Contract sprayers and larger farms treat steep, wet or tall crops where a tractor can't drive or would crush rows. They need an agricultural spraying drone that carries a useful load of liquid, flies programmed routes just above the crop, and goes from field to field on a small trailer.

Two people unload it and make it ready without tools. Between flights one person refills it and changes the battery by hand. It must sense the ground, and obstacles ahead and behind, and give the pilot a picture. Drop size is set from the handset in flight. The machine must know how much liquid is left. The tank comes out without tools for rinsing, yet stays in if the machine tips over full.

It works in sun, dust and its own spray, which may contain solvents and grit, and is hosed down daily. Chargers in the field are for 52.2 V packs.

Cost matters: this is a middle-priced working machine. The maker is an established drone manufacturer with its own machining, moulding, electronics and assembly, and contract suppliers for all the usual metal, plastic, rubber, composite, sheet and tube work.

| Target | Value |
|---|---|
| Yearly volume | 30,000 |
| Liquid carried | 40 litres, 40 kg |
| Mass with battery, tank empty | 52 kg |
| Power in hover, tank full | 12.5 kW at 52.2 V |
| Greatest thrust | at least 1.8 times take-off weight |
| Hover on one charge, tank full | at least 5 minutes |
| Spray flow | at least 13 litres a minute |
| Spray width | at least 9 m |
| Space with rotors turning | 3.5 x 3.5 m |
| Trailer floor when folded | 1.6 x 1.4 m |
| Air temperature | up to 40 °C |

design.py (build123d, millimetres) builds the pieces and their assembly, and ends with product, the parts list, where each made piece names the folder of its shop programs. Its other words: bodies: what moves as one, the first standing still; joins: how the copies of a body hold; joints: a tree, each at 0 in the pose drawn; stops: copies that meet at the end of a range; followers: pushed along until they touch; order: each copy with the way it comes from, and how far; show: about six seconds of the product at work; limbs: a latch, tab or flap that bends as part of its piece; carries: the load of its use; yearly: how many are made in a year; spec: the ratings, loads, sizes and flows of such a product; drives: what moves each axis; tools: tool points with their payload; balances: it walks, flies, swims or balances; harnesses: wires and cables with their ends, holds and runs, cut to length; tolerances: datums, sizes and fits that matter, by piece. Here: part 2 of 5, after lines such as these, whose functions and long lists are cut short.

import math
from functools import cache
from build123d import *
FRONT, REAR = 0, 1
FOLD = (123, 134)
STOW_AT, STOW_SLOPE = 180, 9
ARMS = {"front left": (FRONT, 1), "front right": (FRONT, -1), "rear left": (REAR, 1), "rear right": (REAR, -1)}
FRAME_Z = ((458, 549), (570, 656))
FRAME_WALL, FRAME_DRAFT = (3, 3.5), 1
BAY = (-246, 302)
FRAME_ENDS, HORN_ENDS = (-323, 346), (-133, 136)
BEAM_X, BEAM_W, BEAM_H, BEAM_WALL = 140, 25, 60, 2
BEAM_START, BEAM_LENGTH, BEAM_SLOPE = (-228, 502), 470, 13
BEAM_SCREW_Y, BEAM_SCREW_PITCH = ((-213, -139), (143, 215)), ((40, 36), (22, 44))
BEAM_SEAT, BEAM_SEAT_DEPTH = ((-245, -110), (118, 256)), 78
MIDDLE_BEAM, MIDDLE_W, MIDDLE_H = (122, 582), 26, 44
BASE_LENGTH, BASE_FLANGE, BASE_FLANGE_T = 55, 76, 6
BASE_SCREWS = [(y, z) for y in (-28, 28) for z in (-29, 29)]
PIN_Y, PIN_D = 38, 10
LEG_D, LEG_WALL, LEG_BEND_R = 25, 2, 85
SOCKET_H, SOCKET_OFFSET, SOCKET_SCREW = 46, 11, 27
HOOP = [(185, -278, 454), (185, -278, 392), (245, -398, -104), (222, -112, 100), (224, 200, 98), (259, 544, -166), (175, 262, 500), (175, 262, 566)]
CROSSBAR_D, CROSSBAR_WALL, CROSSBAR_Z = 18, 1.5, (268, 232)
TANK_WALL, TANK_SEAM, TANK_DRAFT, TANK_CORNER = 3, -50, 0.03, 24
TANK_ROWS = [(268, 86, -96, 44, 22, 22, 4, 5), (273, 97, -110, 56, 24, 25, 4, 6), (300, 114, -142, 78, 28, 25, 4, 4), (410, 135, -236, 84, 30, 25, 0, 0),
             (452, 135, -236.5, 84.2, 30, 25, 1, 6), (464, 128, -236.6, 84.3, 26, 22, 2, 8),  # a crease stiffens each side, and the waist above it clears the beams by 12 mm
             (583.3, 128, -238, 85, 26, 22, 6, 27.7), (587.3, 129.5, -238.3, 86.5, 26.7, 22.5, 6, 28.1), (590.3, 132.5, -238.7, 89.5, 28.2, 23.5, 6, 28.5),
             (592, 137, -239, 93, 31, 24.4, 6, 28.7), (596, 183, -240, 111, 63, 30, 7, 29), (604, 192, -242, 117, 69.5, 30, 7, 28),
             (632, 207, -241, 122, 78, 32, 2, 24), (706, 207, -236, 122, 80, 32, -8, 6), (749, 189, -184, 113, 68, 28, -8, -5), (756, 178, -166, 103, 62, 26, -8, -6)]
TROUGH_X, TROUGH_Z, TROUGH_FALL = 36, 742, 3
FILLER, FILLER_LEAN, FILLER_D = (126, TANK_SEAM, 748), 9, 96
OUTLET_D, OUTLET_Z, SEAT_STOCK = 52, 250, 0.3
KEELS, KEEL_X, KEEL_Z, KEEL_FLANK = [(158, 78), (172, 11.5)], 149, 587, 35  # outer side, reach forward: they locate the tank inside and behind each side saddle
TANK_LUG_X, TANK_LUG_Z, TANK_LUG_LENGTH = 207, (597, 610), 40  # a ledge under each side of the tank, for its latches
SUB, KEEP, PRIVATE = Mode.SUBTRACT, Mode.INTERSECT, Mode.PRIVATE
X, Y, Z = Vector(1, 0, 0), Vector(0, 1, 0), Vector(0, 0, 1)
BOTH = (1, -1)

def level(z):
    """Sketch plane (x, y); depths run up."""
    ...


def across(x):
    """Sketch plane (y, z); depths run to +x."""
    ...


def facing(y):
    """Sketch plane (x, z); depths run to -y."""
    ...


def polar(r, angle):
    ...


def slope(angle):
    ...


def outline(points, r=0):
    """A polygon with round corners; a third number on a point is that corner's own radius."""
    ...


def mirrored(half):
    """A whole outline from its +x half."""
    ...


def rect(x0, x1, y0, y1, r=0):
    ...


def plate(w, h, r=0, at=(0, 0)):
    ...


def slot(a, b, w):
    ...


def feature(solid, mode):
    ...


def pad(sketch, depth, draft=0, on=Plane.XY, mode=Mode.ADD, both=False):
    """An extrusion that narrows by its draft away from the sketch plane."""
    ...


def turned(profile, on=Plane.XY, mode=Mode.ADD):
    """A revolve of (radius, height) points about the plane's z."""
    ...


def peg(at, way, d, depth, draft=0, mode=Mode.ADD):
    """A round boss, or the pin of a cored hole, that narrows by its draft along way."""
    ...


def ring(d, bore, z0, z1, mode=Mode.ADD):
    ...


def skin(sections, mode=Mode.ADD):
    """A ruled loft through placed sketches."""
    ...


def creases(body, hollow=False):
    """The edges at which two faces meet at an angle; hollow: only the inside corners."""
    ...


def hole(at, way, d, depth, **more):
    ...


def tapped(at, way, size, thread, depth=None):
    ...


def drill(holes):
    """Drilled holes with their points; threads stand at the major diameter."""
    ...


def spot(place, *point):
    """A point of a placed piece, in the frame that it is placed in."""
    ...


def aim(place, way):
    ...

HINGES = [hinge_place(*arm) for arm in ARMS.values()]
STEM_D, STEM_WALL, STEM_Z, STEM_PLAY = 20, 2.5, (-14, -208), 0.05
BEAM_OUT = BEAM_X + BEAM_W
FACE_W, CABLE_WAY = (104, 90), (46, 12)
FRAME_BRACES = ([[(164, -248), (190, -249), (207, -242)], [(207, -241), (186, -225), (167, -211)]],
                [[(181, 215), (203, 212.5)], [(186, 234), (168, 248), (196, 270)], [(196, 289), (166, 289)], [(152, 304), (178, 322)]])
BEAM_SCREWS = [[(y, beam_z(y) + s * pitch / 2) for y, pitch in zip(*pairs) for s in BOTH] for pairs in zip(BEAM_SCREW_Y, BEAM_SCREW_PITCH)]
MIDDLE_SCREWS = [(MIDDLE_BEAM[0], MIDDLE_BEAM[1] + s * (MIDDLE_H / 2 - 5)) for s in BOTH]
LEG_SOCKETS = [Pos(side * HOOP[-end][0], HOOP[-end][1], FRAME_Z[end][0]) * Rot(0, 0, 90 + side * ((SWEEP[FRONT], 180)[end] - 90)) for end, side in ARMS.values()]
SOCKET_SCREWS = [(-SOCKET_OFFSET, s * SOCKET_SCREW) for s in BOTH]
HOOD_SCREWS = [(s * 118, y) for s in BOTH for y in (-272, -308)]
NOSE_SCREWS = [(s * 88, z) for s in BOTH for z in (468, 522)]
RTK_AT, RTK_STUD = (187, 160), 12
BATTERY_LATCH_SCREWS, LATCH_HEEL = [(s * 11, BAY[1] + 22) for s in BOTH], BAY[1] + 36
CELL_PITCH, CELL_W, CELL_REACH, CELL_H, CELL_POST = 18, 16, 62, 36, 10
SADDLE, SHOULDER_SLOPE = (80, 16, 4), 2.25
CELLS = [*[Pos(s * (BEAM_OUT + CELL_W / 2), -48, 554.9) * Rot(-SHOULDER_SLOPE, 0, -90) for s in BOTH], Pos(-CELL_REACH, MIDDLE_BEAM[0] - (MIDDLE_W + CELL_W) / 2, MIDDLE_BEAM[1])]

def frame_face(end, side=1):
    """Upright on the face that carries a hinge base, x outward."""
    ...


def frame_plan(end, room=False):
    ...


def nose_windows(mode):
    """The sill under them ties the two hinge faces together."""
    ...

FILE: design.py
def frame_dimples(end, mode, grow=0):
    """They keep the roof even over the legs' bosses"""
    low, top = FRAME_Z[end]
    return [peg(spot(at, x, y, top - low), -Z, 5 + grow, 9 + grow, 3, mode) for at in LEG_SOCKETS[2 * end:2 * end + 2] for x, y in SOCKET_SCREWS]


def front_wall(z):
    return FRAME_ENDS[0] + (z - FRAME_Z[FRONT][0]) * slope(FRAME_DRAFT)


def frame_holes(end):
    pair = slice(2 * end, 2 * end + 2)
    holes = [tapped(spot(at, -BASE_LENGTH, y, z), aim(at, -X), 6, 12, 13.5) for at in HINGES[pair] for y, z in BASE_SCREWS]
    holes += [tapped((s * BEAM_OUT, y, z), s * X, 5, 15) for s in BOTH for y, z in BEAM_SCREWS[end]]
    holes += [tapped(spot(at, x, y, 0), Z, 5, 12) for at in LEG_SOCKETS[pair] for x, y in SOCKET_SCREWS]
    return holes + [tapped((x, front_wall(z), z), Y, 4, 10) for x, z in NOSE_SCREWS if end == FRONT]


def roof_holes(end):
    top = FRAME_Z[end][1]
    return [*[tapped((x, y, top), -Z, 4, 11) for x, y in (HOOD_SCREWS, BATTERY_LATCH_SCREWS)[end]], *[tapped((s * RTK_AT[0], RTK_AT[1], top), -Z, 8, 12) for s in BOTH if end == REAR]]


def make_frame(end, cast):
    """A shell, open below, with a hinge face at each end; diagonal ribs lead the arms' moments to the beams and across."""
    low, top = FRAME_Z[end]
    roof = top - FRAME_WALL[end]
    y0, y1 = sorted((BAY[end], FRAME_ENDS[end]))
    with BuildPart() as frame:
        pad(frame_plan(end), top - low, FRAME_DRAFT, level(low))
        with BuildPart(mode=SUB):  # ribs and bosses
            pad(frame_plan(end, room=True), roof - low, FRAME_DRAFT, level(low))
            for x in (-88, -30, 30, 88):
                pad(rect(x - 2, x + 2, y0 - 2, y1 + 2), -55, 1, level(roof), SUB)
            for s in BOTH:
                for a, b in [pair for brace in FRAME_BRACES[end] for pair in zip(brace, brace[1:])]:
                    pad(slot((s * a[0], a[1]), (s * b[0], b[1]), 5), low - roof, 0.6, level(roof), SUB)
                for y, z in BEAM_SCREWS[end][1::2]:
                    pad(slot((s * 160, y), (s * (BEAM_OUT + (16 if y == BEAM_SCREW_Y[REAR][1] else 8)), y), 9.2), max(z - 7, low) - roof, 0.55, level(roof), SUB)
            for at in LEG_SOCKETS[2 * end:2 * end + 2]:
                for x, y in SOCKET_SCREWS:
                    peg(spot(at, x, y, roof - low), -Z, 10.4, roof - low, 0.55, SUB)
            for x, y in HOOD_SCREWS if end == FRONT else BATTERY_LATCH_SCREWS:
                peg((x, y, roof), -Z, 10, 6, 3, SUB)
            for s in BOTH:
                if end == FRONT:
                    pad(slot((s * NOSE_SCREWS[0][0], y0), (s * NOSE_SCREWS[0][0], y0 + 5), 11), low - roof, 1, level(roof), SUB)
                else:
                    peg((s * RTK_AT[0], RTK_AT[1], roof), -Z, 16, 5, 3, SUB)
        frame_dimples(end, SUB)
        if end == FRONT:
            nose_windows(SUB)
        if not cast:
            for at in (frame_face(end, s) for s in BOTH):
                pad(plate(FACE_W[end], 130), 20, on=at * across(0).location, mode=SUB)
                peg(at.position, aim(at, -X), *CABLE_WAY, mode=SUB)
            pad(rect(-BEAM_OUT, BEAM_OUT, *BEAM_SEAT[end], 10), (-1, 1)[end] * BEAM_SEAT_DEPTH, on=level((top, low)[end]), mode=SUB)
            drill(frame_holes(end) + roof_holes(end))
    return frame.part


def make_front_frame(cast=False):
    return make_frame(FRONT, cast)


def make_rear_frame(cast=False):
    return make_frame(REAR, cast)


BEAM_PLACES = [Pos(s * (BEAM_X + BEAM_W / 2), *BEAM_START) * Rot(BEAM_SLOPE, 0, 0) for s in BOTH]
CRUSH_SLEEVE_D = 8
CATCHES = [Pos(spot(at * Pos(0, PIN_Y, 0) * Rot(0, 0, FOLD[FRONT]), STOW_AT, -PIN_Y, 0)) * Rot(-STOW_SLOPE, 0, angle) for at, angle in zip(HINGES, (0, 180))]
CATCH_FOOT, CATCH_TOP, CATCH_WALL, CATCH_FLANK = BEAM_OUT - CATCHES[0].position.X, 74, 4, 3.4
CATCH_ROOT = CATCH_FOOT + 24
CATCH_UNDERSIDE = [(CATCH_FOOT, 43), (11, 24.4, 12), (22.3, 13.3, 5), (46, 24.3)]
CATCH_RIM = [(46.1, 28.5), (0, 37), (CATCH_ROOT - 8, 55.5, 20), (CATCH_FOOT + CATCH_WALL, CATCH_TOP)]
CATCH_BOLTS = [(CATCH_FOOT, s * 9, 54) for s in BOTH]
TANK_LATCH_Z, TANK_LATCH_W, TANK_LATCH_FOOT, TANK_LATCH_ROOT, TANK_LATCH_BOLTS = 524, 36, 4, (26, 16), [(0, s * 9, 0) for s in BOTH]
TANK_HOOK, TANK_HOOK_PLAY = 7.5, (2.5, 1.5)  # reach over the lug; play beside it and above it, so that the load cells weigh freely
TANK_LATCHES = [Pos(s * BEAM_OUT, TANK_SEAM, TANK_LATCH_Z) * Rot(0, 0, 90 - 90 * s) for s in BOTH]
BEAM_FITTINGS = [*[spot(CELLS[0], s * CELL_PITCH / 2, 0, 0) for s in BOTH], *[spot(CATCHES[0], *at) for at in CATCH_BOLTS], *[spot(TANK_LATCHES[0], *at) for at in TANK_LATCH_BOLTS]]
BEAM_BORES = [spot(BEAM_PLACES[0].inverse(), BEAM_OUT, y, z) for y, z in [*BEAM_SCREWS[FRONT], *BEAM_SCREWS[REAR], *MIDDLE_SCREWS, *[(at.Y, at.Z) for at in BEAM_FITTINGS]]]
MIDDLE_BORES = [(s * CELL_PITCH / 2 - CELL_REACH, -MIDDLE_W / 2, 0) for s in BOTH]
BEAM_HOLES = [hole(at, -X, *size) for at in BEAM_BORES for size in ((5.5, BEAM_W + 2), (CRUSH_SLEEVE_D, 4))]
MIDDLE_HOLES = [*[tapped((s * BEAM_X, 0, z - MIDDLE_BEAM[1]), -s * X, 5, 17) for s in BOTH for _, z in MIDDLE_SCREWS],
                *[hole(at, Y, *size) for at in MIDDLE_BORES for size in ((5.5, MIDDLE_W + 2), (CRUSH_SLEEVE_D, 4))]]


def make_side_beam():
    with BuildPart() as beam:
        pad(plate(BEAM_W, BEAM_H, 3), -BEAM_LENGTH, on=facing(0))
        pad(plate(BEAM_W - 2 * BEAM_WALL, BEAM_H - 2 * BEAM_WALL, 1), -BEAM_LENGTH, on=facing(0), mode=SUB)
        drill(BEAM_HOLES)
    return beam.part


def catch_holes(mode):
    return [peg(at, X, 5.6, CATCH_WALL + 1, 1, mode) for at in CATCH_BOLTS]


def make_storage_catch():
    """A springy channel: its hook rides 8 mm up over the folded front arm's tube, and holds it against the buffer with 60 N"""
    foot, top = CATCH_FOOT, CATCH_TOP
    floor = [(foot + CATCH_WALL, 46, 2), (12.6, 27.7, 15), (23, 17.5, 2), (42.5, 26.4, 2)]
    half = [(foot - 5, 20.5), (foot + 28, 20.5), (52, 10)]
    plan = lambda inset: outline([*[(x, inset - y) for x, y in half], *[(x, y - inset) for x, y in half[::-1]]])
    with BuildPart() as catch:
        pad(outline([*CATCH_UNDERSIDE, *CATCH_RIM, (foot, top)]), 25, on=facing(0), both=True)
        pad(plan(0), -top, 1, level(top), KEEP)
        with BuildPart(mode=SUB) as channel:
            pad(outline([*floor, (43.5, top), (foot + CATCH_WALL - 0.3, top)]), 25, on=facing(0), both=True)
            pad(plan(CATCH_FLANK), -top, 1, level(top), KEEP)
            fillet([e for e in channel.edges() if abs(e.center().Y) > 1 and e.center().Z < top - 0.1 and abs(e.center().X - half[1][0]) > 1], CATCH_FLANK / 2)
        catch_holes(SUB)
    return catch.part


def middle_section():
    """A box with two screw ports"""
    with BuildSketch() as section:
        RectangleRounded(MIDDLE_W, MIDDLE_H, 3)
        RectangleRounded(MIDDLE_W - 4, MIDDLE_H - 4, 1, mode=SUB)
        with Locations(*[(0, z - MIDDLE_BEAM[1]) for _, z in MIDDLE_SCREWS]):
            Circle(4.6)
            Circle(2.1, mode=SUB)
    return section.sketch


def make_middle_beam():
    with BuildPart() as beam:
        pad(middle_section(), 2 * BEAM_X, on=across(-BEAM_X))
        drill(MIDDLE_HOLES)
    return beam.part


def make_load_cell():
    """Bending beam with a post for the tank's shoulder"""
    with BuildPart() as cell:
        pad(rect(-17, 17, -CELL_W / 2, CELL_W / 2), 11, both=True)
        pad(rect(0, CELL_REACH + 9, -6.5, 6.5), 11, both=True)
        pad(slot((28, 0), (46, 0), 15), 10, on=facing(0), mode=SUB, both=True)
        peg((CELL_REACH, 0, 0), Z, CELL_POST, CELL_H)
        for s in BOTH:
            peg((s * CELL_PITCH / 2, -10, 0), Y, 5, 20, mode=SUB)
    return cell.part


def make_tank_saddle():
    """Spreads a load cell's push along the tank's shoulder"""
    length, w, t = SADDLE
    with BuildPart() as saddle:
        pad(plate(length, w, 3), t, 2)
        peg((-length, 0, t - 20), X, 40, 2 * length, mode=KEEP)
        with BuildPart():
            pad(plate(length - 4, 3.2), -11, 1)
            pad(outline(mirrored([(8, -11), (length / 2, -1), (length / 2, 0)])), 5, on=facing(0), mode=KEEP, both=True)
        peg((0, 0, 0), -Z, w - 0.2, 11, 0.6)
        peg((0, 0, 0), -Z, CELL_POST + 0.1, 11, -0.6, SUB)
    return saddle.part


def tank_latch_holes(mode):
    return [peg(at, X, 5.5, TANK_LATCH_FOOT + 0.5, 1, mode) for at in TANK_LATCH_BOLTS]


def make_tank_latch():
    """A leaf on a ribbed foot, whose channel holds the nuts. It snaps over the tank's lug, and a thumb on its tab swings it back.
    Its root lies inboard of its hook, so a pull on the tank draws the hook in"""
    nose, foot, w, flat = TANK_LUG_X - BEAM_OUT, TANK_LATCH_FOOT, TANK_LATCH_W / 2, LOCKNUTS[5][0] / 2 + 0.1
    tip, neck, sole = nose - TANK_HOOK, nose + TANK_HOOK_PLAY[0], TANK_LUG_Z[1] + TANK_HOOK_PLAY[1] - TANK_LATCH_Z
    back = [(-1, -9), (foot + 3, -9), (28, 13, 5), (neck + 4, sole - 14, 20), (neck + 4, sole + 4, 2), (tip + 5.5, sole + 4, 1), (tip + 9.5, sole + 9.5, 3), (tip + 22, sole + 14.5, 1)]
    face = [(tip + 21, sole + 17.5, 1), (tip + 7.5, sole + 12, 6), (tip, sole + 1.5, 1), (tip, sole, 0.5), (neck, sole, 1), (neck, sole - 13.5, 20), (*TANK_LATCH_ROOT, 2), (-1, TANK_LATCH_ROOT[1])]
    with BuildPart() as latch:
        pad(outline([*back, *face]), w, 0.5, facing(0), both=True)
        pad(plate(40, 40), -2, on=across(0), mode=SUB)
        for s in BOTH:
            with BuildPart(mode=SUB) as pocket:
                pad(rect(foot - 0.1, 40, -20, 12, 2.5), s * (w - 1.5), 0.5, facing(s * w))
                fillet(pocket.edges().filter_by_position(Axis.Y, -2, 2), 1.5)
        for s in BOTH:
            pad(rect(2, foot + 2.5, s * flat, s * (flat + 2.5)), w, 0.5, facing(0), both=True)
        tank_latch_holes(SUB)
    return latch.part


TIE_MOUNT, BEAM_TIES, GUIDE_TIE = (25, 28, 5), (315, 215, 104, 22), (-9, 14)


def make_tie_mount():
    """A self-adhesive foot with a bridge for cable ties"""
    w, length, h = TIE_MOUNT
    with BuildPart() as mount:
        pad(plate(w, length, 3), 1.5)
        pad(plate(w - 9, length - 2, 1), h)
        pad(plate(w, length - 8), 2, on=level(1.5), mode=SUB)
    return mount.part


# ---------------------------------------------------------------- landing gear
SOCKET_FLANGE, SOCKET_BOLT, SOCKET_FLAT, SOCKET_FLOOR = 6, -28, 16, 4


def hoop_points(side):
    return [Vector(side * x, y, z) for x, y, z in HOOP]


def hoop_holes(side):
    return [hole(spot(at, 0, LEG_D / 2 + 0.5, SOCKET_BOLT), aim(at, -Y), 5.5, LEG_D + 3) for at, (_, s) in zip(LEG_SOCKETS, ARMS.values()) if s == side]


def make_hoop(side):
    points = hoop_points(side)
    with BuildLine() as path:
        last = points[0]
        for before, corner, after in zip(points, points[1:], points[2:]):
            a, b = (corner - before).normalized(), (after - corner).normalized()
            back = LEG_BEND_R * slope(a.get_angle(b) / 2)
            Line(last, corner - a * back)
            TangentArc(corner - a * back, last := corner + b * back, tangent=a)
        Line(last, points[-1])
    with BuildPart() as hoop:
        with BuildSketch(Plane(points[0])):
            Circle(LEG_D / 2)
            Circle(LEG_D / 2 - LEG_WALL, mode=SUB)
        sweep(path=path.wire())
        drill(hoop_holes(side))
    return hoop.part


def make_hoop_left():
    return make_hoop(1)


def make_hoop_right():
    return make_hoop(-1)


LEG_SOCKET_HOLES = [hole((0, SOCKET_FLAT, SOCKET_BOLT), -Y, 5.5, 2 * SOCKET_FLAT + 2)]


def make_leg_socket(cast=False):
    with BuildPart() as socket:
        pad(plate(3.6, 60), -20, 1.5)
        pad(outline(mirrored([(16, -19), (26, -SOCKET_FLANGE), (26, -1)])), 5, on=across(0), mode=KEEP, both=True)
        pad(outline([(-19, -37, 7), (-6, -34, 5), (19.5, -10, 14), (19.5, 10, 14), (-6, 34, 5), (-19, 37, 7)]), -SOCKET_FLANGE, 3)
        turned([(0, -1), (17.8, -1), (16, -SOCKET_H, 1), (0, -SOCKET_H)])
        peg((0, 0, -SOCKET_H), Z, LEG_D - 0.4, SOCKET_H - SOCKET_FLOOR, 1.4, SUB)
        for x, y in SOCKET_SCREWS:
            peg((x, y, 0), -Z, 5.5, SOCKET_FLANGE, -3, SUB)
        if not cast:
            r = LEG_D / 2 + 0.05
            turned([(0, -SOCKET_FLOOR), (r, -SOCKET_FLOOR), (r, 0.5 - SOCKET_H), (r + 0.5, -SOCKET_H), (0, -SOCKET_H)], mode=SUB)
            for s in BOTH:
                pad(plate(40, 10, at=(0, s * (SOCKET_FLAT + 5))), -30, on=level(SOCKET_BOLT + 8), mode=SUB)
            drill(LEG_SOCKET_HOLES)
    return socket.part


def tee_place(end, side):
    """Where a crossbar meets a leg: x inward along the bar, z up the leg."""
    top, foot = [hoop_points(side)[k] for k in ((1, 2), (-2, -3))[end]]
    up = top - foot
    return Plane(foot + up * ((CROSSBAR_Z[end] - foot.Z) / up.Z), x_dir=-side * X, z_dir=(0, up.Y, up.Z)).location


TEES = [tee_place(*arm) for arm in ARMS.values()]
TEE_LEAN = (hoop_points(1)[1] - hoop_points(1)[2]).get_angle(X) - 90
TEE_SCREWS, TEE_SEAT, SLIT = [(24, 17), (21, -17), (-20, 0)], 4, 0.3
CROSSBAR_LENGTH = [round(2 * TEES[2 * end].position.X - LEG_D - 4) for end in (FRONT, REAR)]


def make_tee_half(way, threaded):
    leg = Rot(0, TEE_LEAN, 0)
    with BuildPart() as half:
        turned([(0, -36), (15, -35), (15.5, 0), (15, 35), (0, 36)], leg)
        turned([(0, 0), (12, 0), (12, 47), (0, 48)], across(0))
        pad(outline([(-14, -22), (10, -33), (42, -11), (42, 11), (16, 33), (-10, 22), (-26, 5), (-26, -5)], 4), way * TEE_SEAT, 2, facing(0))
        for x, z in TEE_SCREWS:
            if threaded:
                peg((x, 0, z), -way * Y, 8, 11, 1.5)
            peg((x, 0, z), -way * Y, 2.9 if threaded else 4, 10 if threaded else TEE_SEAT, 0.5, SUB)
        turned([(0, -40), (LEG_D / 2, -40), (LEG_D / 2, 40), (0, 40)], leg, SUB)
        peg((0, 0, 0), X, CROSSBAR_D, 50, mode=SUB)
        pad(plate(120, 120), -way * 30, on=facing(-way * SLIT), mode=SUB)
    return half.part


def make_tee_clamp():
    return make_tee_half(-1, True)


def make_tee_cap():
    return make_tee_half(1, False)


def make_crossbar(end):
    with BuildPart() as bar:
        with BuildSketch(Plane.YZ):
            Circle(CROSSBAR_D / 2)
            Circle(CROSSBAR_D / 2 - CROSSBAR_WALL, mode=SUB)
        extrude(amount=CROSSBAR_LENGTH[end] / 2, both=True)
    return bar.part


def make_front_crossbar():
    return make_crossbar(FRONT)


def make_rear_crossbar():
    return make_crossbar(REAR)


REAR_RADAR = Pos(-26, TEES[2].position.Y, CROSSBAR_Z[REAR])
RADAR_BOLTS, RADAR_LUG, RADAR_JAW = [(x, z) for x in (-26, 26) for z in (18, -28)], 3, 4.5


def make_radar_jaw():
    """Two of these grip the rear crossbar and the radar's lug."""
    with BuildPart() as jaw:
        turned([(0, -41), (12, -40), (12, 40), (0, 41)], across(0))
        pad(rect(-38, 38, -38, 25, 6), RADAR_JAW, 2, facing(0))
        fillet([e for e in jaw.edges().filter_by(Axis.X) if abs(e.center().Y + RADAR_JAW) < 0.1 and abs(e.center().Z) < 12], 1.5)
        before = jaw.part
        ribs = [pad(slot((x, -34), (x, 21), 2.6), 10, 1.5, facing(0)) for x in (-14, 0, 14)]
        fillet(new_edges(before, *ribs, combined=jaw.part), 1)
        peg((-45, 0, 0), X, CROSSBAR_D, 90, mode=SUB)
        pad(plate(120, 120), -30, on=facing(-SLIT), mode=SUB)
        pad(rect(-34.2, 34.2, -50, -18), RADAR_LUG / 2, on=facing(0), mode=SUB)
        for x, z in RADAR_BOLTS:
            peg((x, 0, z), -Y, 4.6, RADAR_JAW, 0.5, SUB)
    return jaw.part


def make_rear_radar():
    with BuildPart() as radar:
        turned([(0, -44), (37, -42, 8), (38, 108), (36, 108), (36, 110), (39, 110), (39, 136, 3), (0, 136)], Pos(0, 0, -80) * across(0).location)
        pad(rect(-34, 34, -46, -20, 3), RADAR_LUG / 2, on=facing(0), both=True)
        for x, z in RADAR_BOLTS[1::2]:
            peg((x, -5, z), Y, 4.5, 10, mode=SUB)
        peg((123, 0, -45), Z, 10, 9)
    return radar.part


# ---------------------------------------------------------------- battery bay
BATTERY_Y, BATTERY_Z, BATTERY = BEAM_SCREW_Y[REAR][1], 431, (236, 146, 282)
GUIDE_W, GUIDE_D, GUIDE_H, GUIDE_PORTS = 48, 21.4, 212, [(-6, s * 18) for s in BOTH]
TRAY_H, TRAY_WALL, TRAY_EAR, TRAY_LID = 40, 3, 5, 2.5
BAY_PLACE = Pos(0, BATTERY_Y, BATTERY_Z)
GUIDES = [BAY_PLACE * Rot(0, 0, angle) * Pos(BEAM_X, 0, 0) for angle in (0, 180)]
GUIDE_HOLES = [*[hole((0, 0, z - BATTERY_Z), -X, 5.5, 5) for _, z in BEAM_SCREWS[REAR][2:]], *[tapped((x, y, 0), Z, 5, 14) for x, y in GUIDE_PORTS]]
BUSBAR, BUSBAR_Z, BUS_Y, POLE_PITCH = (212, 20, 4), -12, 4, 36
BUSBARS = [Pos(0, BUS_Y - s * POLE_PITCH / 2, BUSBAR_Z) for s in BOTH]
TRAY_WAYS, LUG_PITCH, FEED_WAY, TRAY_WAY_Z = (49, 80), 15, 16, -24  # where the arms' and the service looms' wires leave the tray
BUSBAR_STUDS, BUSBAR_FIXINGS = [side * x + s * LUG_PITCH / 2 for x in TRAY_WAYS for side in BOTH for s in BOTH], (100, -100)
POWER_BOARD, POWER_BOARD_SCREWS, POWER_SPACER = (64, 58), [(s * 22, t * POLE_PITCH / 2) for s in BOTH for t in (-1, 1)], 8
LID_SCREWS = [(x, y) for x in (-104, 104) for y in (-40, 58)]
PLUG_FLANGE, PLUG_POST, PLUG_BOLTS, PLUG_SCREWS = (104, 64, 7), (28, 14), (7, -7), (42, -42)
BLADE_CONTACT, GUIDE_POSTS, DATA_PINS = (32, 6, 30), (30, -30), (-22, 0)
BUSBAR_HOLES = [*[tapped((x, 0, 0), Z, 5, 6) for x in BUSBAR_STUDS], *[tapped((x, 0, 0), Z, 4, 6) for x, _ in POWER_BOARD_SCREWS[::2]]]
TRAY_SEAL_T, TRAY_SEAL_Y = 6, 2.6 - BATTERY[1] / 2
LEDGE_Z, LEDGE_Y, HOOK_DEPTH, HOOK_PLAY = 708, BAY[1] + 6, 2.7, 0.8


def guide_section():
    w = GUIDE_W / 2
    with BuildSketch() as section:
        add(outline([(0, -w), (0, w), (-11, w), (-11, 16), (-GUIDE_D, 16), (-GUIDE_D, 13), (-3, 13), (-3, -13), (-GUIDE_D, -13), (-GUIDE_D, -16), (-11, -16), (-11, -w)], 1))
        with Locations(*GUIDE_PORTS):
            Circle(2.1, mode=SUB)
    return section.sketch


def make_battery_guide():
    with BuildPart() as guide:
        pad(guide_section(), GUIDE_H)
        drill(GUIDE_HOLES)
    return guide.part


def tray_ways():
    """(x, diameter of the bundle)"""
    return [(s * x, d) for s in BOTH for x, d in ((TRAY_WAYS[FRONT], 14.5), (TRAY_WAYS[REAR], 14.5), (FEED_WAY, (3.5, 7.5)[s < 0]))]


def tray_notches(mode):
    return [pad(outline([(x - 11, -TRAY_H - 1), (x + 11, -TRAY_H - 1), (x + 10, TRAY_WAY_Z + 11, 6), (x - 10, TRAY_WAY_Z + 11, 6)]), 8, on=facing(6 - BATTERY[1] / 2), mode=mode) for x, _ in tray_ways()]


def make_battery_tray():
    """The battery stands on it; busbars and power board hang under it."""
    w, d, _ = BATTERY
    with BuildPart() as tray:
        pad(plate(w, d, 12), -TRAY_H, 1)
        pad(plate(2 * BEAM_X, GUIDE_W + 4, 4), -TRAY_EAR, 2)
        for y in (-9, 9):
            pad(plate(2 * BEAM_X - 4, 3.2, at=(0, y)), -20, 1)
        fillet(creases(tray.part, hollow=True), TRAY_WALL / 2)
        pad(plate(w - 4.6, d - 4.6, 10), TRAY_H - TRAY_WALL, 1, level(-TRAY_H), SUB)
        for x, y, depth, pilot in [*[(x, y, TRAY_H, 2.9) for x, y in LID_SCREWS], *[(x, bar.position.Y, -BUSBAR_Z - BUSBAR[2], 2.5) for bar in BUSBARS for x in BUSBAR_FIXINGS]]:
            peg((x, y, -1), -Z, 8.5, depth - 1, 1)
            peg((x, y, -depth), Z, pilot, min(depth - 1.4, 12), 0.5, SUB)
        fillet(tray.edges().filter_by_position(Axis.Z, -TRAY_WALL - 0.01, -TRAY_WALL + 0.01), TRAY_WALL / 2)
        for x, y in LID_SCREWS:
            peg((x, y, 0), -Z, 5, TRAY_H - 15, 1, SUB)
        for bar in BUSBARS:
            pad(plate(PLUG_POST[0] + 0.6, PLUG_POST[1] + 0.6, 2, (0, bar.position.Y)), -TRAY_WALL, mode=SUB)
        pad(plate(9, 15, 1, (DATA_PINS[0], BUS_Y)), -TRAY_WALL, mode=SUB)
        for x in PLUG_SCREWS:
            peg((x, BUS_Y, 0), -Z, 4.5, TRAY_WALL, mode=SUB)
        for x, y in GUIDE_PORTS:
            for s in BOTH:
                peg((s * (BEAM_X + x), y, 0), -Z, 5.5, TRAY_EAR, -1, SUB)
        tray_notches(SUB)
    return tray.part


def make_tray_lid():
    w, d, _ = BATTERY
    with BuildPart() as lid:
        pad(plate(w - 1.4, d - 1.4, 11.3), -TRAY_LID, 3, level(-TRAY_H))
        pad(plate(w - 5.2, d - 5.2, 9.7), 2.5, 3, level(-TRAY_H))
        pad(plate(w - 8.2, d - 8.2, 8.2), -2.5, 3, level(2.5 - TRAY_H), SUB)
        for x, y in LID_SCREWS:
            peg((x, y, -TRAY_H), -Z, 4, TRAY_LID, mode=SUB)
    return lid.part

def make_tray_seal():
    """Closed-cell foam behind the notches; the wires are threaded through it, and the lid squeezes it"""
    with BuildPart() as seal:
        pad(plate(2 * TRAY_WAYS[REAR] + 32, TRAY_H - TRAY_WALL + 1, 1), TRAY_SEAL_T)
        for x, d in tray_ways():
            peg((x, TRAY_WAY_Z + (TRAY_H + TRAY_WALL) / 2, 0), Z, d, TRAY_SEAL_T, mode=SUB)
    return seal.part


def make_busbar():
    """One pole, with a tapped hole for each motor controller's lug"""
    length, w, t = BUSBAR
    with BuildPart() as bar:
        pad(plate(length, w, 2), t)
        for places, d in ((BUSBAR_FIXINGS, 4), (PLUG_BOLTS, 5.5)):
            for x in places:
                peg((x, 0, 0), Z, d, t, mode=SUB)
        drill(BUSBAR_HOLES)
    return bar.part


def make_battery_plug():
    """Stands on the tray's deck and seals it. Its two posts find the pack's floating socket before the bevelled blades do"""
    (w, t, h), top = BLADE_CONTACT, PLUG_FLANGE[2]
    with BuildPart() as plug:
        pad(plate(*PLUG_FLANGE[:2], 6), top)
        for s in BOTH:
            y = s * POLE_PITCH / 2
            pad(plate(w, t, at=(0, y)), h - 3)
            pad(plate(w, t, at=(0, y)), 3, 25, level(h - 3))
            pad(plate(*PLUG_POST, 2, (0, y)), BUSBAR_Z + BUSBAR[2])
            for x in PLUG_BOLTS:
                peg((x, y, BUSBAR_Z + BUSBAR[2]), Z, 5, 10, mode=SUB)
        for x, screw in zip(GUIDE_POSTS, PLUG_SCREWS):
            turned([(0, 0), (4, 0), (4, h + 2), (1.5, h + 10), (0, h + 10)], Pos(x, 0, 0))
            peg((screw, 0, 0), Z, 4, top - 1, mode=SUB)
        pad(plate(16, 8, 1), top + 10)
        pad(plate(8, 14, 1, DATA_PINS), -TRAY_WALL - 6)
    return plug.part


def make_battery():
    w, d, h = BATTERY
    with BuildPart() as pack:
        pad(plate(w, d, 14), h)
        chamfer(pack.edges().group_by(Axis.Z)[-1], 8)
        chamfer(pack.edges().group_by(Axis.Z)[0], 4)
        pad(plate(2 * BEAM_X - 16, 25.4), 214, on=level(24))
        pad(plate(2 * BEAM_X - 16, 25.4), -16, 20, level(24))
        pad(outline([(-70, h), (-58, h + 30, 10), (58, h + 30, 10), (70, h), (54, h), (48, h + 18, 4), (-48, h + 18, 4), (-54, h)]), 12, on=facing(0), both=True)
        top = LEDGE_Z - BATTERY_Z
        pad(outline([(60, top - 26), (LEDGE_Y - BATTERY_Y, top - 4), (LEDGE_Y - BATTERY_Y, top), (60, top)]), 22, on=across(0), both=True)
        with GridLocations(20, 0, 10, 1):
            pad(slot((0, 30), (0, 215), 9), 2, on=facing(d / 2), mode=SUB)
        pad(plate(PLUG_FLANGE[0] + 4, PLUG_FLANGE[1] + 4, 6, (0, BUS_Y)), PLUG_FLANGE[2] + 0.5, mode=SUB)
        for bar in BUSBARS:
            pad(plate(BLADE_CONTACT[0] + 2, BLADE_CONTACT[1], at=(0, bar.position.Y)), BLADE_CONTACT[2] + 3, mode=SUB)
            pad(plate(BLADE_CONTACT[0] + 5, BLADE_CONTACT[1] + 3, at=(0, bar.position.Y)), 3, 30, level(PLUG_FLANGE[2] + 0.5), SUB)
        for x in GUIDE_POSTS:
            peg((x, BUS_Y, 0), Z, 8.4, BLADE_CONTACT[2] + 12, mode=SUB)
        pad(plate(18, 10, 1, (0, BUS_Y)), PLUG_FLANGE[2] + 11, mode=SUB)
        peg((85, 35, h), Z, 16, 1.5)
    return pack.part


def battery_latch_holes(mode):
    return [peg((x, y, FRAME_Z[REAR][1] - 1), Z, 4.5, 6, mode=mode) for x, y in BATTERY_LATCH_SCREWS]


def make_battery_latch():
    """A leaf that snaps over the ledge on the battery's back. Its root lies ahead of its hook, so a pull on the pack draws the hook further in"""
    z, y, hook = FRAME_Z[REAR][1], LEDGE_Y, LEDGE_Z + HOOK_PLAY
    with BuildPart() as latch:
        pad(outline([(LATCH_HEEL, z), (LATCH_HEEL, z + 4, 1), (y - 3.8, z + 4, 1.5), (y + 3, hook - 6), (y + 3, hook + 8), (y + 12, hook + 22), (y + 9, hook + 23.5), (y + 0.5, hook + 11),
                     (y - HOOK_DEPTH, hook + 2), (y - HOOK_DEPTH, hook), (y, hook), (y, hook - 6), (y - 8, z, 3)]), 18, 0.5, across(0), both=True)
        battery_latch_holes(SUB)
    return latch.part


# ---------------------------------------------------------------- tank and pumps
FILLER_PLACE = Pos(*FILLER) * Rot(0, FILLER_LEAN, 0)
NECK, CAP_GASKET, CAP_GASKET_FREE, CAP_WALL = (16, 38), 3.7, 5, 3
NECK_LUG, NECK_LUG_Z, CAP_TURN = (2.4, 24, 2.5), 26, 45
SUMP = Pos(0, TANK_SEAM, 218)
TEE_RUN, OUTLET_SEAT = 44, OUTLET_Z - 3 - SUMP.position.Z
FILTER_Z, FILTER_THREAD, STRAINER = -25.5, (30, 1.5, 10), (24, 45)
OUTLET_CORD, GLAND_R, GLAND_Z = 3.5, OUTLET_D / 2 + 2.8, (OUTLET_SEAT + 5, OUTLET_SEAT + 9.7)
LEAD_IN, OUTLET_LEAD, PUMP_LEAD = 18, 2.6, 1.5  # angle and lengths of the tapers that lead the O-rings in, to ISO 3601-2
PUMP_CORD, PUMP_GLAND = 2, (1.6, 2.7)  # depth and width of the glands at a pump's inlet and back
PUMP_SEAL_Z, GLAND_FLOOR = PUMP_LEAD + PUMP_GLAND[1] / 2, PUMP_LEAD + PUMP_GLAND[1]
BEAD_T, OUTLET_KEY = 2.8, 3
COLLAR_BOLTS, COLLAR_EAR = [(s * (OUTLET_D / 2 + 2.3), GLAND_Z[1] + BEAD_T + 2.1) for s in BOTH], 21
PUMPS = [SUMP * Rot(0, s * 90, 0) * Pos(0, 0, TEE_RUN) for s in BOTH]
PUMP_R, PUMP_H, PUMP_WALL, PUMP_INLET, PUMP_OUTLET = 22, 20, 2, 20, (11, 50, 10)
PUMP_SCREWS = [(x, y) for x in (-22, 22) for y in (-22, 22)]
PUMP_FLANGE, PUMP_MOTOR_Z, SPINDLE, THRUST_Z = 25, 56, (4, 22), (3.8, 14)
SMALL_MOTOR, ATOMIZER_MOTOR, SMALL_SHAFT, SMALL_FLAT, SMALL_SCREW = (36, 36), (36, 48), (5, 30), 2, 12.5
METER_SCREWS, METER_SEAT, METER_Y = [(s * 16, 0) for s in BOTH], 24, (76, 112)


def inward(profile, inset):
    """The inner side of a wall, from the (reach, height) points of its outer side between floor and roof."""
    points = [Vector(0, profile[0][1]), *map(Vector, profile), Vector(0, profile[-1][1])]
    normals = [Z.cross(b - a).normalized() for a, b in zip(points, points[1:])]
    return [tuple(p + (a + b) * inset / (1 + a.dot(b)))[:2] for p, a, b in zip(points[1:], normals, normals[1:])]


def tank_rim(row, end):
    """The front or rear half of a row, from seam to seam: points with their tangents, three to each round corner."""
    z, w, *rest = row
    way, reach, corner, rise = (-1, 1)[end], abs(rest[end] - TANK_SEAM), rest[2 + end], rest[4 + end]
    tip, length = w - TANK_DRAFT * reach, math.hypot(reach, rise)
    points = [Vector(way * x, TANK_SEAM + way * reach * y / length, z + rise * y / length) for x, y in mirrored([(w, 0), (tip, length - corner), (tip - corner, length)])]
    ways = [(b - a).normalized() for a, b in zip(points, points[1:])]
    rim = [(points[0], ways[0])]
    for point, a, b in zip(points[1:], ways, ways[1:]):
        back = TANK_CORNER * slope(a.get_angle(b) / 2)
        rim += [(point - a * back, a), (point + (b - a).normalized() * (math.hypot(back, TANK_CORNER) - TANK_CORNER), (a + b).normalized()), (point + b * back, b)]
    return [*rim, (points[-1], ways[-1])]


def tank_half(end, inset):
    rims, sections = [tank_rim(row, end) for row in TANK_ROWS], []
    for k, rim in enumerate(rims):
        middle, points = (rim[0][0] + rim[-1][0]) / 2, []
        for i, (point, way) in enumerate(rim):
            below, above = [rims[n][i][0] if 0 <= n < len(rims) else middle for n in (k - 1, k + 1)]
            a, b = (point - below).cross(way).normalized(), (above - point).cross(way).normalized()
            shift = (a + b) * inset / (1 + a.dot(b))
            points.append(point + shift - way * (shift.Y / way.Y if i in (0, len(rim) - 1) else 0))
        arcs = [Edge.make_three_point_arc(*points[i:i + 3]) for i in range(1, 13, 3)]
        sections.append(Wire([*[edge for i, arc in enumerate(arcs) for edge in (Edge.make_line(*points[3 * i:3 * i + 2]), arc)], Edge.make_line(*points[-2:]), Edge.make_line(points[-1], points[0])]))
    return Solid.make_loft(sections, ruled=True)


def under_lugs(y0, y1, z0, z1, inner, outer, mode=Mode.ADD):
    """Four equal parts of a ring round the filler neck."""
    part = ring(2 * outer, 2 * inner, z0, z1, PRIVATE).rotate(Axis.Z, 180) & pad(rect(0, outer + 1, y0, y1), z1 + 1, mode=PRIVATE)
    return [feature(part.rotate(Axis.Z, 90 * k), mode) for k in range(4)]


def keels(inset):
    def section(a, b):
        edge, spread = inset * slope(45 - KEEL_FLANK / 2), 16 * slope(KEEL_FLANK)
        return outline([(a + edge, KEEL_Z + inset), (b - edge, KEEL_Z + inset), (b - edge + spread, KEEL_Z + inset + 16), (a + edge - spread, KEEL_Z + inset + 16)])
    return [pad(section(*sorted((s * KEEL_X, s * x))), 100, 0.6, facing(TANK_SEAM), PRIVATE, True) & pad(section(TANK_SEAM - reach, TANK_SEAM + 10), s * 200, on=across(0), mode=PRIVATE)
            for s in BOTH for x, reach in KEELS]


def tank_lugs(inset):
    """Hollow ledges on the seam, where the shoulders turn up into the sides."""
    low, top = TANK_LUG_Z
    r, lean = 2 if inset else 3, math.radians(KEEL_FLANK)
    points = inward([(145, low), (TANK_LUG_X, low), (TANK_LUG_X, top), (196, top), (196, top + 16)], inset)
    section = outline([(*p, radius) for p, radius in zip(points, (0, 5.5 - inset, r + 0.5, 2 + inset, 0))])
    end = lambda x: TANK_LUG_LENGTH / 2 + (TANK_LUG_X - x) * math.tan(lean) - inset / math.cos(lean)
    rise = lambda z: TANK_LUG_LENGTH / 2 + (z - low) / math.tan(lean) - inset / math.sin(lean)
    plan = outline([(x, TANK_SEAM + s * end(x)) for x, s in ((140, -1), (210, -1), (210, 1), (140, 1))])
    side = outline([(TANK_SEAM + s * rise(z), z) for z, s in ((low - 5, -1), (top + 20, -1), (top + 20, 1), (low - 5, 1))])
    lug = (pad(section, 70, 0.6, facing(TANK_SEAM), PRIVATE, True) & pad(plan, 40, on=level(low - 5), mode=PRIVATE)).solid()
    lug = lug.fillet(r, lug.edges().filter_by(Axis.Z).group_by(Axis.X)[-2]) & pad(side, 220, on=across(0), mode=PRIVATE)
    return [lug, lug.mirror(Plane.YZ)]


def trough(inset):
    """Runs along the middle of the roof, and falls from the seam to both ends."""
    section = outline(mirrored([(TROUGH_X + 0.41 * inset, TROUGH_Z - inset, 8 + inset), (TROUGH_X + 40 + 1.41 * inset, TROUGH_Z + 40)]))
    return skin([facing(TANK_SEAM + y).location * Pos(0, -abs(y) * slope(TROUGH_FALL)) * section for y in (-220, 0, 220)], PRIVATE)


def tank_body(inset, mode=Mode.ADD, stock=0):
    """stock: on the O-ring's seat, which is machined so that no mould seam crosses it"""
    r, past = FILLER_D / 2, 2 * inset
    neck = inward([(70, -30), (70, -12), (r + 8, NECK[0] - 5), (r + 3, NECK[0] - 1), (r + 0.8, NECK[0] + 2), (r, NECK[0] + 5), (r, NECK[1] + past)], inset)
    spout = inward([(OUTLET_D / 2, OUTLET_Z - past), (OUTLET_D / 2, OUTLET_Z + 14.5), (OUTLET_D / 2 + 12, OUTLET_Z + 26.5), (OUTLET_D / 2 + 12, OUTLET_Z + 40)], inset)
    filler, outlet = [turned([(0, line[0][1]), *line, (0, line[-1][1])], on, PRIVATE) for line, on in ((neck, FILLER_PLACE * Rot(0, 0, 30)), (spout, Pos(0, TANK_SEAM, 0) * Rot(0, 0, 30)))]
    reach, w, t = NECK_LUG
    lugs = [] if inset else [FILLER_PLACE * lug for lug in under_lugs(-w / 2, w / 2, NECK_LUG_Z, NECK_LUG_Z + t, r - 1, r + reach, PRIVATE)]
    bead = [] if inset else [SUMP * Rot(0, 0, 30) * ring(2 * GLAND_R - 0.8, OUTLET_D - 2, GLAND_Z[1], GLAND_Z[1] + BEAD_T, PRIVATE),
                             SUMP * pad(plate(OUTLET_KEY, 10, at=(0, GLAND_Z[1] + 10)), 7, 1, facing(1 - OUTLET_D / 2), PRIVATE)]
    seat = [SUMP * Rot(0, 0, 30) * ring(OUTLET_D + 2 * stock, OUTLET_D - 2, OUTLET_Z - SUMP.position.Z, GLAND_Z[1], PRIVATE)] if stock else []
    return feature(tank_half(FRONT, inset).fuse(tank_half(REAR, inset)).cut(trough(inset)).fuse(filler, outlet, *lugs, *bead, *seat).fuse(*keels(inset), *tank_lugs(inset)), mode)


def make_tank():
    with BuildPart() as tank:
        tank_body(0)
        tank_body(TANK_WALL, SUB)
        r, lean = OUTLET_D / 2, slope(LEAD_IN)
        turned([(r - (OUTLET_LEAD + 1) * lean, -1), (r + lean, -1), (r + lean, OUTLET_LEAD + 1)], Pos(0, TANK_SEAM, OUTLET_Z) * Rot(0, 0, 30), SUB)
        fillet([e for e in tank.edges().filter_by(GeomType.CIRCLE).filter_by_position(Axis.Z, 0, OUTLET_Z + OUTLET_LEAD + 0.1) if e.radius > r - 1], 0.5)
    return tank.part


CAP_ROOF, VENT_D = NECK[1] + CAP_GASKET, 12


def cap_windows(mode):
    """The mould reaches the bayonet's ledges through them"""
    w, r = NECK_LUG[1] / 2, FILLER_D / 2
    return under_lugs(-w - 4.2, w + 4.2, CAP_ROOF, CAP_ROOF + CAP_WALL + 1, r - 0.5, r + 3.2, mode)


def make_tank_cap():
    """Its four ledges turn under the neck's lugs, over a detent and up to a stop, and squeeze the gasket."""
    r, top, w, rim = FILLER_D / 2, CAP_ROOF + CAP_WALL, NECK_LUG[1] / 2 + 0.1, NECK[0] + 4
    with BuildPart() as cap:
        turned([(0, rim), (r + 6.2, rim), (r + 5.6, top, 1.5), (24, top), (22.5, top + 13, 3), (0, top + 13)], Rot(0, 0, 45))
        with PolarLocations(0, 8, 22.5):
            pad(slot((r + 5.5, 0), (r + 10, 0), 4), 32, 1, level(rim))
            pad(slot((22.8, 0), (r + 6, 0), 2.7), 9, 1, level(top - 2.5))
        turned([(0, rim), (r + 3, rim), (r + 2.7, CAP_ROOF), (r - 7, CAP_ROOF), (r - 7.2, CAP_ROOF - 6), (r - 8.4, CAP_ROOF - 6), (r - 8.6, CAP_ROOF),
                (21.2, CAP_ROOF), (19.8, top + 10), (VENT_D / 2, top + 10), (VENT_D / 2, top + 14), (0, top + 14)], Rot(0, 0, 45), SUB)
        under_lugs(-w - 2, w + 3, NECK_LUG_Z - 3, NECK_LUG_Z, r + 0.4, r + 4)
        under_lugs(w, w + 3, NECK_LUG_Z, NECK_LUG_Z + NECK_LUG[2], r + 0.8, r + 4)
        with PolarLocations(0, 4):
            add(pad(outline([(-w, 0), (-w - 0.3, 0.4), (-w - 2, 0)]), r + 4, on=Pos(0, 0, NECK_LUG_Z) * across(0).location, mode=PRIVATE) & ring(2 * r + 8, 2 * r + 1.6, rim, top, PRIVATE))
        cap_windows(SUB)
    return cap.part


def make_vent_valve(wall):
    with BuildPart() as vent:
        turned([(2, -7), (VENT_D / 2 - 0.5, -7), (VENT_D / 2 + 0.4, -wall - 0.5), (VENT_D / 2 + 0.4, -wall), (VENT_D / 2, -wall),
                (VENT_D / 2, 0), (11, 0), (11, 4, 2), (0, 4), (0, 2.5), (2, 2.5)])
        peg((-12, 0, 1.5), X, 1.5, 24, mode=SUB)
    return vent.part


def make_strainer():
    """The dirt stays inside it, and comes out with the filter cap"""
    d, length = STRAINER
    with BuildPart() as strainer:
        ring(d, d - 1.2, 0, length)
        with PolarLocations(0, 36):
            pad(rect(d / 2 - 2, d / 2 + 1, -0.15, 0.15), length - 16, on=level(10), mode=SUB)
    return strainer.part


def make_filter_cap():
    """Is unscrewed by hand to drain the tank and rinse the strainer"""
    d, _, length = FILTER_THREAD
    with BuildPart() as cap:
        turned([(0, -4), (19, -4, 1), (19, 0), (d / 2, 0), (d / 2, length - 2), (STRAINER[0] / 2 + 0.1, length - 2), (STRAINER[0] / 2 + 0.1, 0), (0, 0)])
        pad(plate(36, 5, 2), -10, 2, level(-4))
    return cap.part


def gland(r, face):
    """(radius, height) points of the bore round the O-ring of a spigot, from its floor up to its tapered mouth."""
    bore = r + PUMP_GLAND[0]
    return [(bore, face - GLAND_FLOOR, 0.4), (bore, face - PUMP_LEAD, 0.5), (bore + PUMP_LEAD * slope(LEAD_IN), face)]


def gland_shoulder(r, face):
    """The step on a spigot that pushes its O-ring in past the taper."""
    step = r + PUMP_GLAND[0] - 0.2
    return [(r, face - PUMP_LEAD, 0.4), (step, face - PUMP_LEAD), (step + 0.3, face)]


def pump_plan(r):
    """A disc with four ears."""
    with BuildSketch() as plan:
        Circle(r)
        for angle in (45, -45):
            SlotCenterToCenter(2 * math.hypot(*PUMP_SCREWS[0]), 9, rotation=angle)
    return plan.sketch


FILTER_TOP = FILTER_Z + STRAINER[1] + 0.2
FILTER_HOLES = [hole((0, 0, FILTER_Z), Z, FILTER_THREAD[0] - FILTER_THREAD[1], FILTER_THREAD[2] + 3, tap=FILTER_THREAD[0], tap_depth=FILTER_THREAD[2], pitch=FILTER_THREAD[1])]


def filter_core(mode):
    r = STRAINER[0] / 2
    return turned([(0, FILTER_Z - 1), (14.2, FILTER_Z - 1), (13.8, FILTER_TOP - 7), (r + 0.15, FILTER_TOP - 4), (r + 0.1, FILTER_TOP), (0, FILTER_TOP)], Rot(0, 0, 90), mode)


def tee_cores(mode):
    """Of the two pump sockets, and of the collar on the tank with the notch for its key. The collar is wider at the cross bolts, so that their holes don't nick the O-ring."""
    r = PUMP_INLET / 2
    ends = [turned([(0, 1), *gland(r, 0)[::-1], (r + 0.2, -GLAND_FLOOR), (r - 0.3, -TEE_RUN), (0, -TEE_RUN)], SUMP.inverse() * at, mode) for at in PUMPS]
    guide, top = OUTLET_D / 2 + 0.3, OUTLET_SEAT + 21
    notch = pad(outline(mirrored([(OUTLET_KEY / 2 + 0.3, GLAND_Z[1] + 4.4), (OUTLET_KEY / 2 + 0.5, top)])), 12, on=facing(-22), mode=mode)
    return [*ends, notch, turned([(0, FILTER_TOP), (10.6, FILTER_TOP), (10.7, FILTER_TOP + 2), (18, OUTLET_SEAT), (guide, OUTLET_SEAT, 1.5), (guide + 0.05, GLAND_Z[0]), (GLAND_R, GLAND_Z[0], 0.8),
                                  (GLAND_R + 0.05, GLAND_Z[1]), (GLAND_R + 0.85, GLAND_Z[1] + 2.4), (GLAND_R + 0.92, top - 3.5), (GLAND_R + 1.6, top), (0, top)], mode=mode)]


def make_outlet_tee(cast=False):
    """Hangs on the bead of the sump by two cross bolts, and carries both pumps and the flow meter"""
    r = GLAND_R + 3.2
    with BuildPart() as tee:
        run = [(13.5, TEE_RUN - 4.7, 2.5), (16.5, TEE_RUN - 4.7), (16.5, TEE_RUN), (0, TEE_RUN)]
        turned([*run, *[(p[0], -p[1], *p[2:]) for p in run[::-1]]], Plane((0, 0, 0), z_dir=X))
        turned([(0, FILTER_Z), (18.4, FILTER_Z), (18.4, FILTER_Z + 9.5), (16.9, FILTER_TOP - 4), (15.2, FILTER_TOP - 1, 2), (19.5, OUTLET_SEAT - 3.8, 2), (r - 3, OUTLET_SEAT - 3), (r, GLAND_Z[0] - 1.5), (r, OUTLET_SEAT + 19), (0, OUTLET_SEAT + 19)], Rot(0, 0, 90))
        fillet(creases(tee.part, hollow=True), 1.7)
        for s in BOTH:
            pad(outline([(s * (TEE_RUN + 1), -24), (s * (TEE_RUN + 1), 24), (s * (TEE_RUN - 5), 24), (s * (TEE_RUN - 5), -24)]), 17, 1, facing(0), both=True)
            for z, _ in PUMP_SCREWS[::2]:
                pad(plate(12, 7.6, 1, (s * (TEE_RUN - 5), z)), 27, 1, facing(0), both=True)
        pad(plate(2 * TEE_RUN, 200), 100, mode=KEEP, both=True)
        for x, z in METER_SCREWS:
            peg((x, 0, z), Y, 8.8, METER_SEAT, 1)
            peg((x, METER_SEAT, z), -Y, 2.9, 10.5, 0.5, SUB)
        for x, z in COLLAR_BOLTS:
            pad(plate(10, 8.4, 3, (x, z)), COLLAR_EAR, 0.6, facing(0), both=True)
            for s in BOTH:
                peg((x, 0, z), s * Y, 4.2, COLLAR_EAR, -0.5, SUB)
        tee_cores(SUB)
        filter_core(SUB)
        if not cast:
            drill(FILTER_HOLES)
        for s in BOTH:
            for z, y in PUMP_SCREWS:
                peg((s * TEE_RUN, y, z), -s * X, 2.9, 8, 0.5, SUB)
                pad(slot((y / 7, z), (y * 0.7, z), 3.4), -s * 8, 1, across(s * TEE_RUN), SUB)
    return tee.part


def pump_outlet_core(mode):
    return peg((PUMP_OUTLET[0], PUMP_OUTLET[1] + 1, PUMP_OUTLET[2]), -Y, 8.4, PUMP_OUTLET[1] - 13, 0.6, mode)


def make_pump_casing():
    """Inlet on the axis, with a bar across it that takes the impeller's thrust; outlet off centre at the rim"""
    x, y, z = PUMP_OUTLET
    with BuildPart() as casing:
        pad(pump_plan(PUMP_R + 4), PUMP_H / 2, 1, level(z), both=True)
        turned([(0, 0), *gland_shoulder(PUMP_INLET / 2, 0)[::-1], (PUMP_INLET / 2 - 0.06, -6), (PUMP_INLET / 2 - 0.6, -7), (0, -7)])
        turned([(0, 5), (6, 5), (6, y - 6), (6.4, y - 5.5), (5.6, y), (0, y)], Plane((x, 0, z), z_dir=Y))
        turned([(0, -7), (7.4, -7), (7.6, 3), (PUMP_R - 0.1, 3, 1), (PUMP_R + 0.15, PUMP_H - GLAND_FLOOR), *gland(PUMP_R, PUMP_H), (0, PUMP_H)], mode=SUB)
        pump_outlet_core(SUB)
        pad(plate(17, 2.2), 9.5, 1, level(-7))
        peg((0, 0, -7), Z, 8, THRUST_Z[0] + 7, 1)
        peg((0, 0, THRUST_Z[0]), -Z, SPINDLE[0] + 0.25, THRUST_Z[0] + 4.5, 0.5, SUB)
        for a, b in PUMP_SCREWS:
            for s in BOTH:
                peg((a, b, z), s * Z, 3.9, PUMP_H / 2, -1, SUB)
            peg((0.83 * a, 0.83 * b, 0), Z, 3.8, PUMP_H - 5, 1, SUB)
    return casing.part


def make_isolating_wall():
    """Keeps the liquid from the motor, and holds the impeller's spindle"""
    with BuildPart() as wall:
        pad(pump_plan(PUMP_R + 3.8), PUMP_WALL, 2, level(PUMP_H))
        tip = PUMP_H - GLAND_FLOOR - 1.3
        turned([(PUMP_R - 1.4, PUMP_H), (PUMP_R - 1.3, tip), (PUMP_R - 0.4, tip), (PUMP_R, tip + 1.1), *gland_shoulder(PUMP_R, PUMP_H)])
        fillet(wall.edges().sort_by_distance((PUMP_R - 1.4, 0, PUMP_H))[0], PUMP_WALL / 2)
        peg((0, 0, PUMP_H), -Z, 8.4, PUMP_H - THRUST_Z[1] - 1, 1)
        peg((0, 0, PUMP_H), -Z, SPINDLE[0] + 0.06, 6, mode=SUB)
        for x, y in PUMP_SCREWS:
            peg((x, y, PUMP_H), Z, 4, PUMP_WALL, mode=SUB)
    return wall.part


IMPELLER_BACK, IMPELLER_MAGNET, IMPELLER_BUSH = 13, (34, 14, 5), (6.5, SPINDLE[0] + 0.06, 9)


def make_impeller():
    """Open, with radial vanes, balance holes, and seats for its magnet and for a carbon bush that may run dry"""
    with BuildPart() as impeller:
        r = IMPELLER_MAGNET[0] / 2
        turned([(0, 5.4), (4.5, 5.4), (4.65, IMPELLER_BACK - 2), (18.9, IMPELLER_BACK - 2), (19, IMPELLER_BACK), (18.8, IMPELLER_BACK + 3), (r + 0.1, IMPELLER_BACK + 3),
                (r + 0.1, IMPELLER_BACK), (0, IMPELLER_BACK)])
        with PolarLocations(0, 6):
            pad(slot((8, 0), (17.8, 0), 1.8), -7.3, 1, level(IMPELLER_BACK - 2))
            peg((*polar(5.9, 30), 0), Z, 2, IMPELLER_BACK, mode=SUB)
        peg((0, 0, 0), Z, IMPELLER_BUSH[0] + 0.06, PUMP_H, mode=SUB)
    return impeller.part


def make_pump_bell():
    """Carries the motor, and houses the driving magnet"""
    low = PUMP_H + PUMP_WALL
    with BuildPart() as bell:
        pad(pump_plan(PUMP_R + 3.8), PUMP_FLANGE - low, 2, level(low))
        turned([(0, low), (22.5, low), (21, PUMP_MOTOR_Z + 2), (SMALL_MOTOR[0] / 2 + 0.3, PUMP_MOTOR_Z + 2), (SMALL_MOTOR[0] / 2 + 0.1, PUMP_MOTOR_Z), (0, PUMP_MOTOR_Z)])
        turned([(0, low), (19.7, low), (18.3, PUMP_MOTOR_Z - 3, 1), (4, PUMP_MOTOR_Z - 3), (4, PUMP_MOTOR_Z), (0, PUMP_MOTOR_Z)], mode=SUB)
        for s in BOTH:
            peg((0, s * SMALL_SCREW, PUMP_MOTOR_Z), -Z, 3.4, 3, mode=SUB)
        with Locations(*PUMP_SCREWS):
            peg((0, 0, low), Z, 3.9, PUMP_FLANGE - low, -1, SUB)
    return bell.part


def flatted(play):
    """The small motors' shaft end."""
    with BuildSketch() as section:
        Circle(SMALL_SHAFT[0] / 2 + play)
        with Locations((SMALL_FLAT + play + 2, 0)):
            Rectangle(4, 8, mode=SUB)
    return section.sketch


def make_small_motor(d, h):
    """Sealed case; the shaft leaves its face at z = 0 toward -z."""
    with BuildPart() as case:
        turned([(SMALL_SHAFT[0] / 2 + 0.02, 0), (d / 2, 0, 0.5), (d / 2, h, 3), (0, h), (0, h - 5), (8.3, h - 5), (8.3, 7), (SMALL_SHAFT[0] / 2 + 0.02, 7)])
        for s in BOTH:
            peg((0, s * SMALL_SCREW, 0), Z, 3, 6.5, mode=SUB)
    return case.part


def make_small_rotor(h):
    d, length = SMALL_SHAFT
    with BuildPart() as rotor:
        peg((0, 0, 7.05), Z, 16, h - 12.1)
        peg((0, 0, 8), -Z, d, length - 4)
        pad(flatted(0), -length)
        peg((0, 0, -length), Z, 3, 9, mode=SUB)
    return rotor.part


def make_drive_magnet():
    with BuildPart() as magnet:
        turned([(3.1, 0), (17, 0), (17, 7), (6, 7), (6, 14.8), (1.6, 14.8), (1.6, 1.8), (3.1, 1.8)])
        pad(flatted(0.02), 12, on=level(3), mode=SUB)
    return magnet.part


METER_INLETS = [tuple(spot(SUMP.inverse() * at, *PUMP_OUTLET))[::2] for at in PUMPS]


def make_flow_meter():
    """Two channels, one behind each pump"""
    y0, y1 = METER_Y
    with BuildPart() as meter:
        pad(plate(144, 48, 10), y0 - y1, on=facing(y0))
        pad(plate(46, 14, 4), METER_SEAT - y0, on=facing(METER_SEAT))
        for x, z in METER_INLETS:
            peg((x, y0, z), -Y, 12.4, 18)
            peg((x, y1, z), Y, 14, 10)
            peg((x, y0 - 18, z), Y, 7, 70, mode=SUB)
        for x, z in METER_SCREWS:
            peg((x, METER_SEAT, z), Y, 4, 4, mode=SUB)
            peg((x, METER_SEAT + 4, z), Y, 9, 90, mode=SUB)
        peg((0, y1, 0), Y, 9, 6)
    return meter.part


# ---------------------------------------------------------------- atomizer, in the pod's coordinates
ATOMIZER_X, ATOMIZER_Z, FEED_X, FEED_Z = -110, -363, -70, -375
STALK_TOP, STALK_WALL, STALK_HALF, CAN_R, VALVE_Z = -152, 2, 18, 26, -352
DISC_R, DISC_Z = 45, ATOMIZER_Z - SMALL_SHAFT[1]
STALK_SCREWS, STALK_SEAT = [(-19, -180), (-24, -221), (-3, -254), (-73, -269), (-86.5, -338)], 3.5
STALK_RIBS, STALK_PEG = (-166, -196), 6
STEM_HOLES = [hole((0, STEM_D / 2, z), -Y, STALK_PEG, STEM_D + 2) for z in STALK_RIBS]
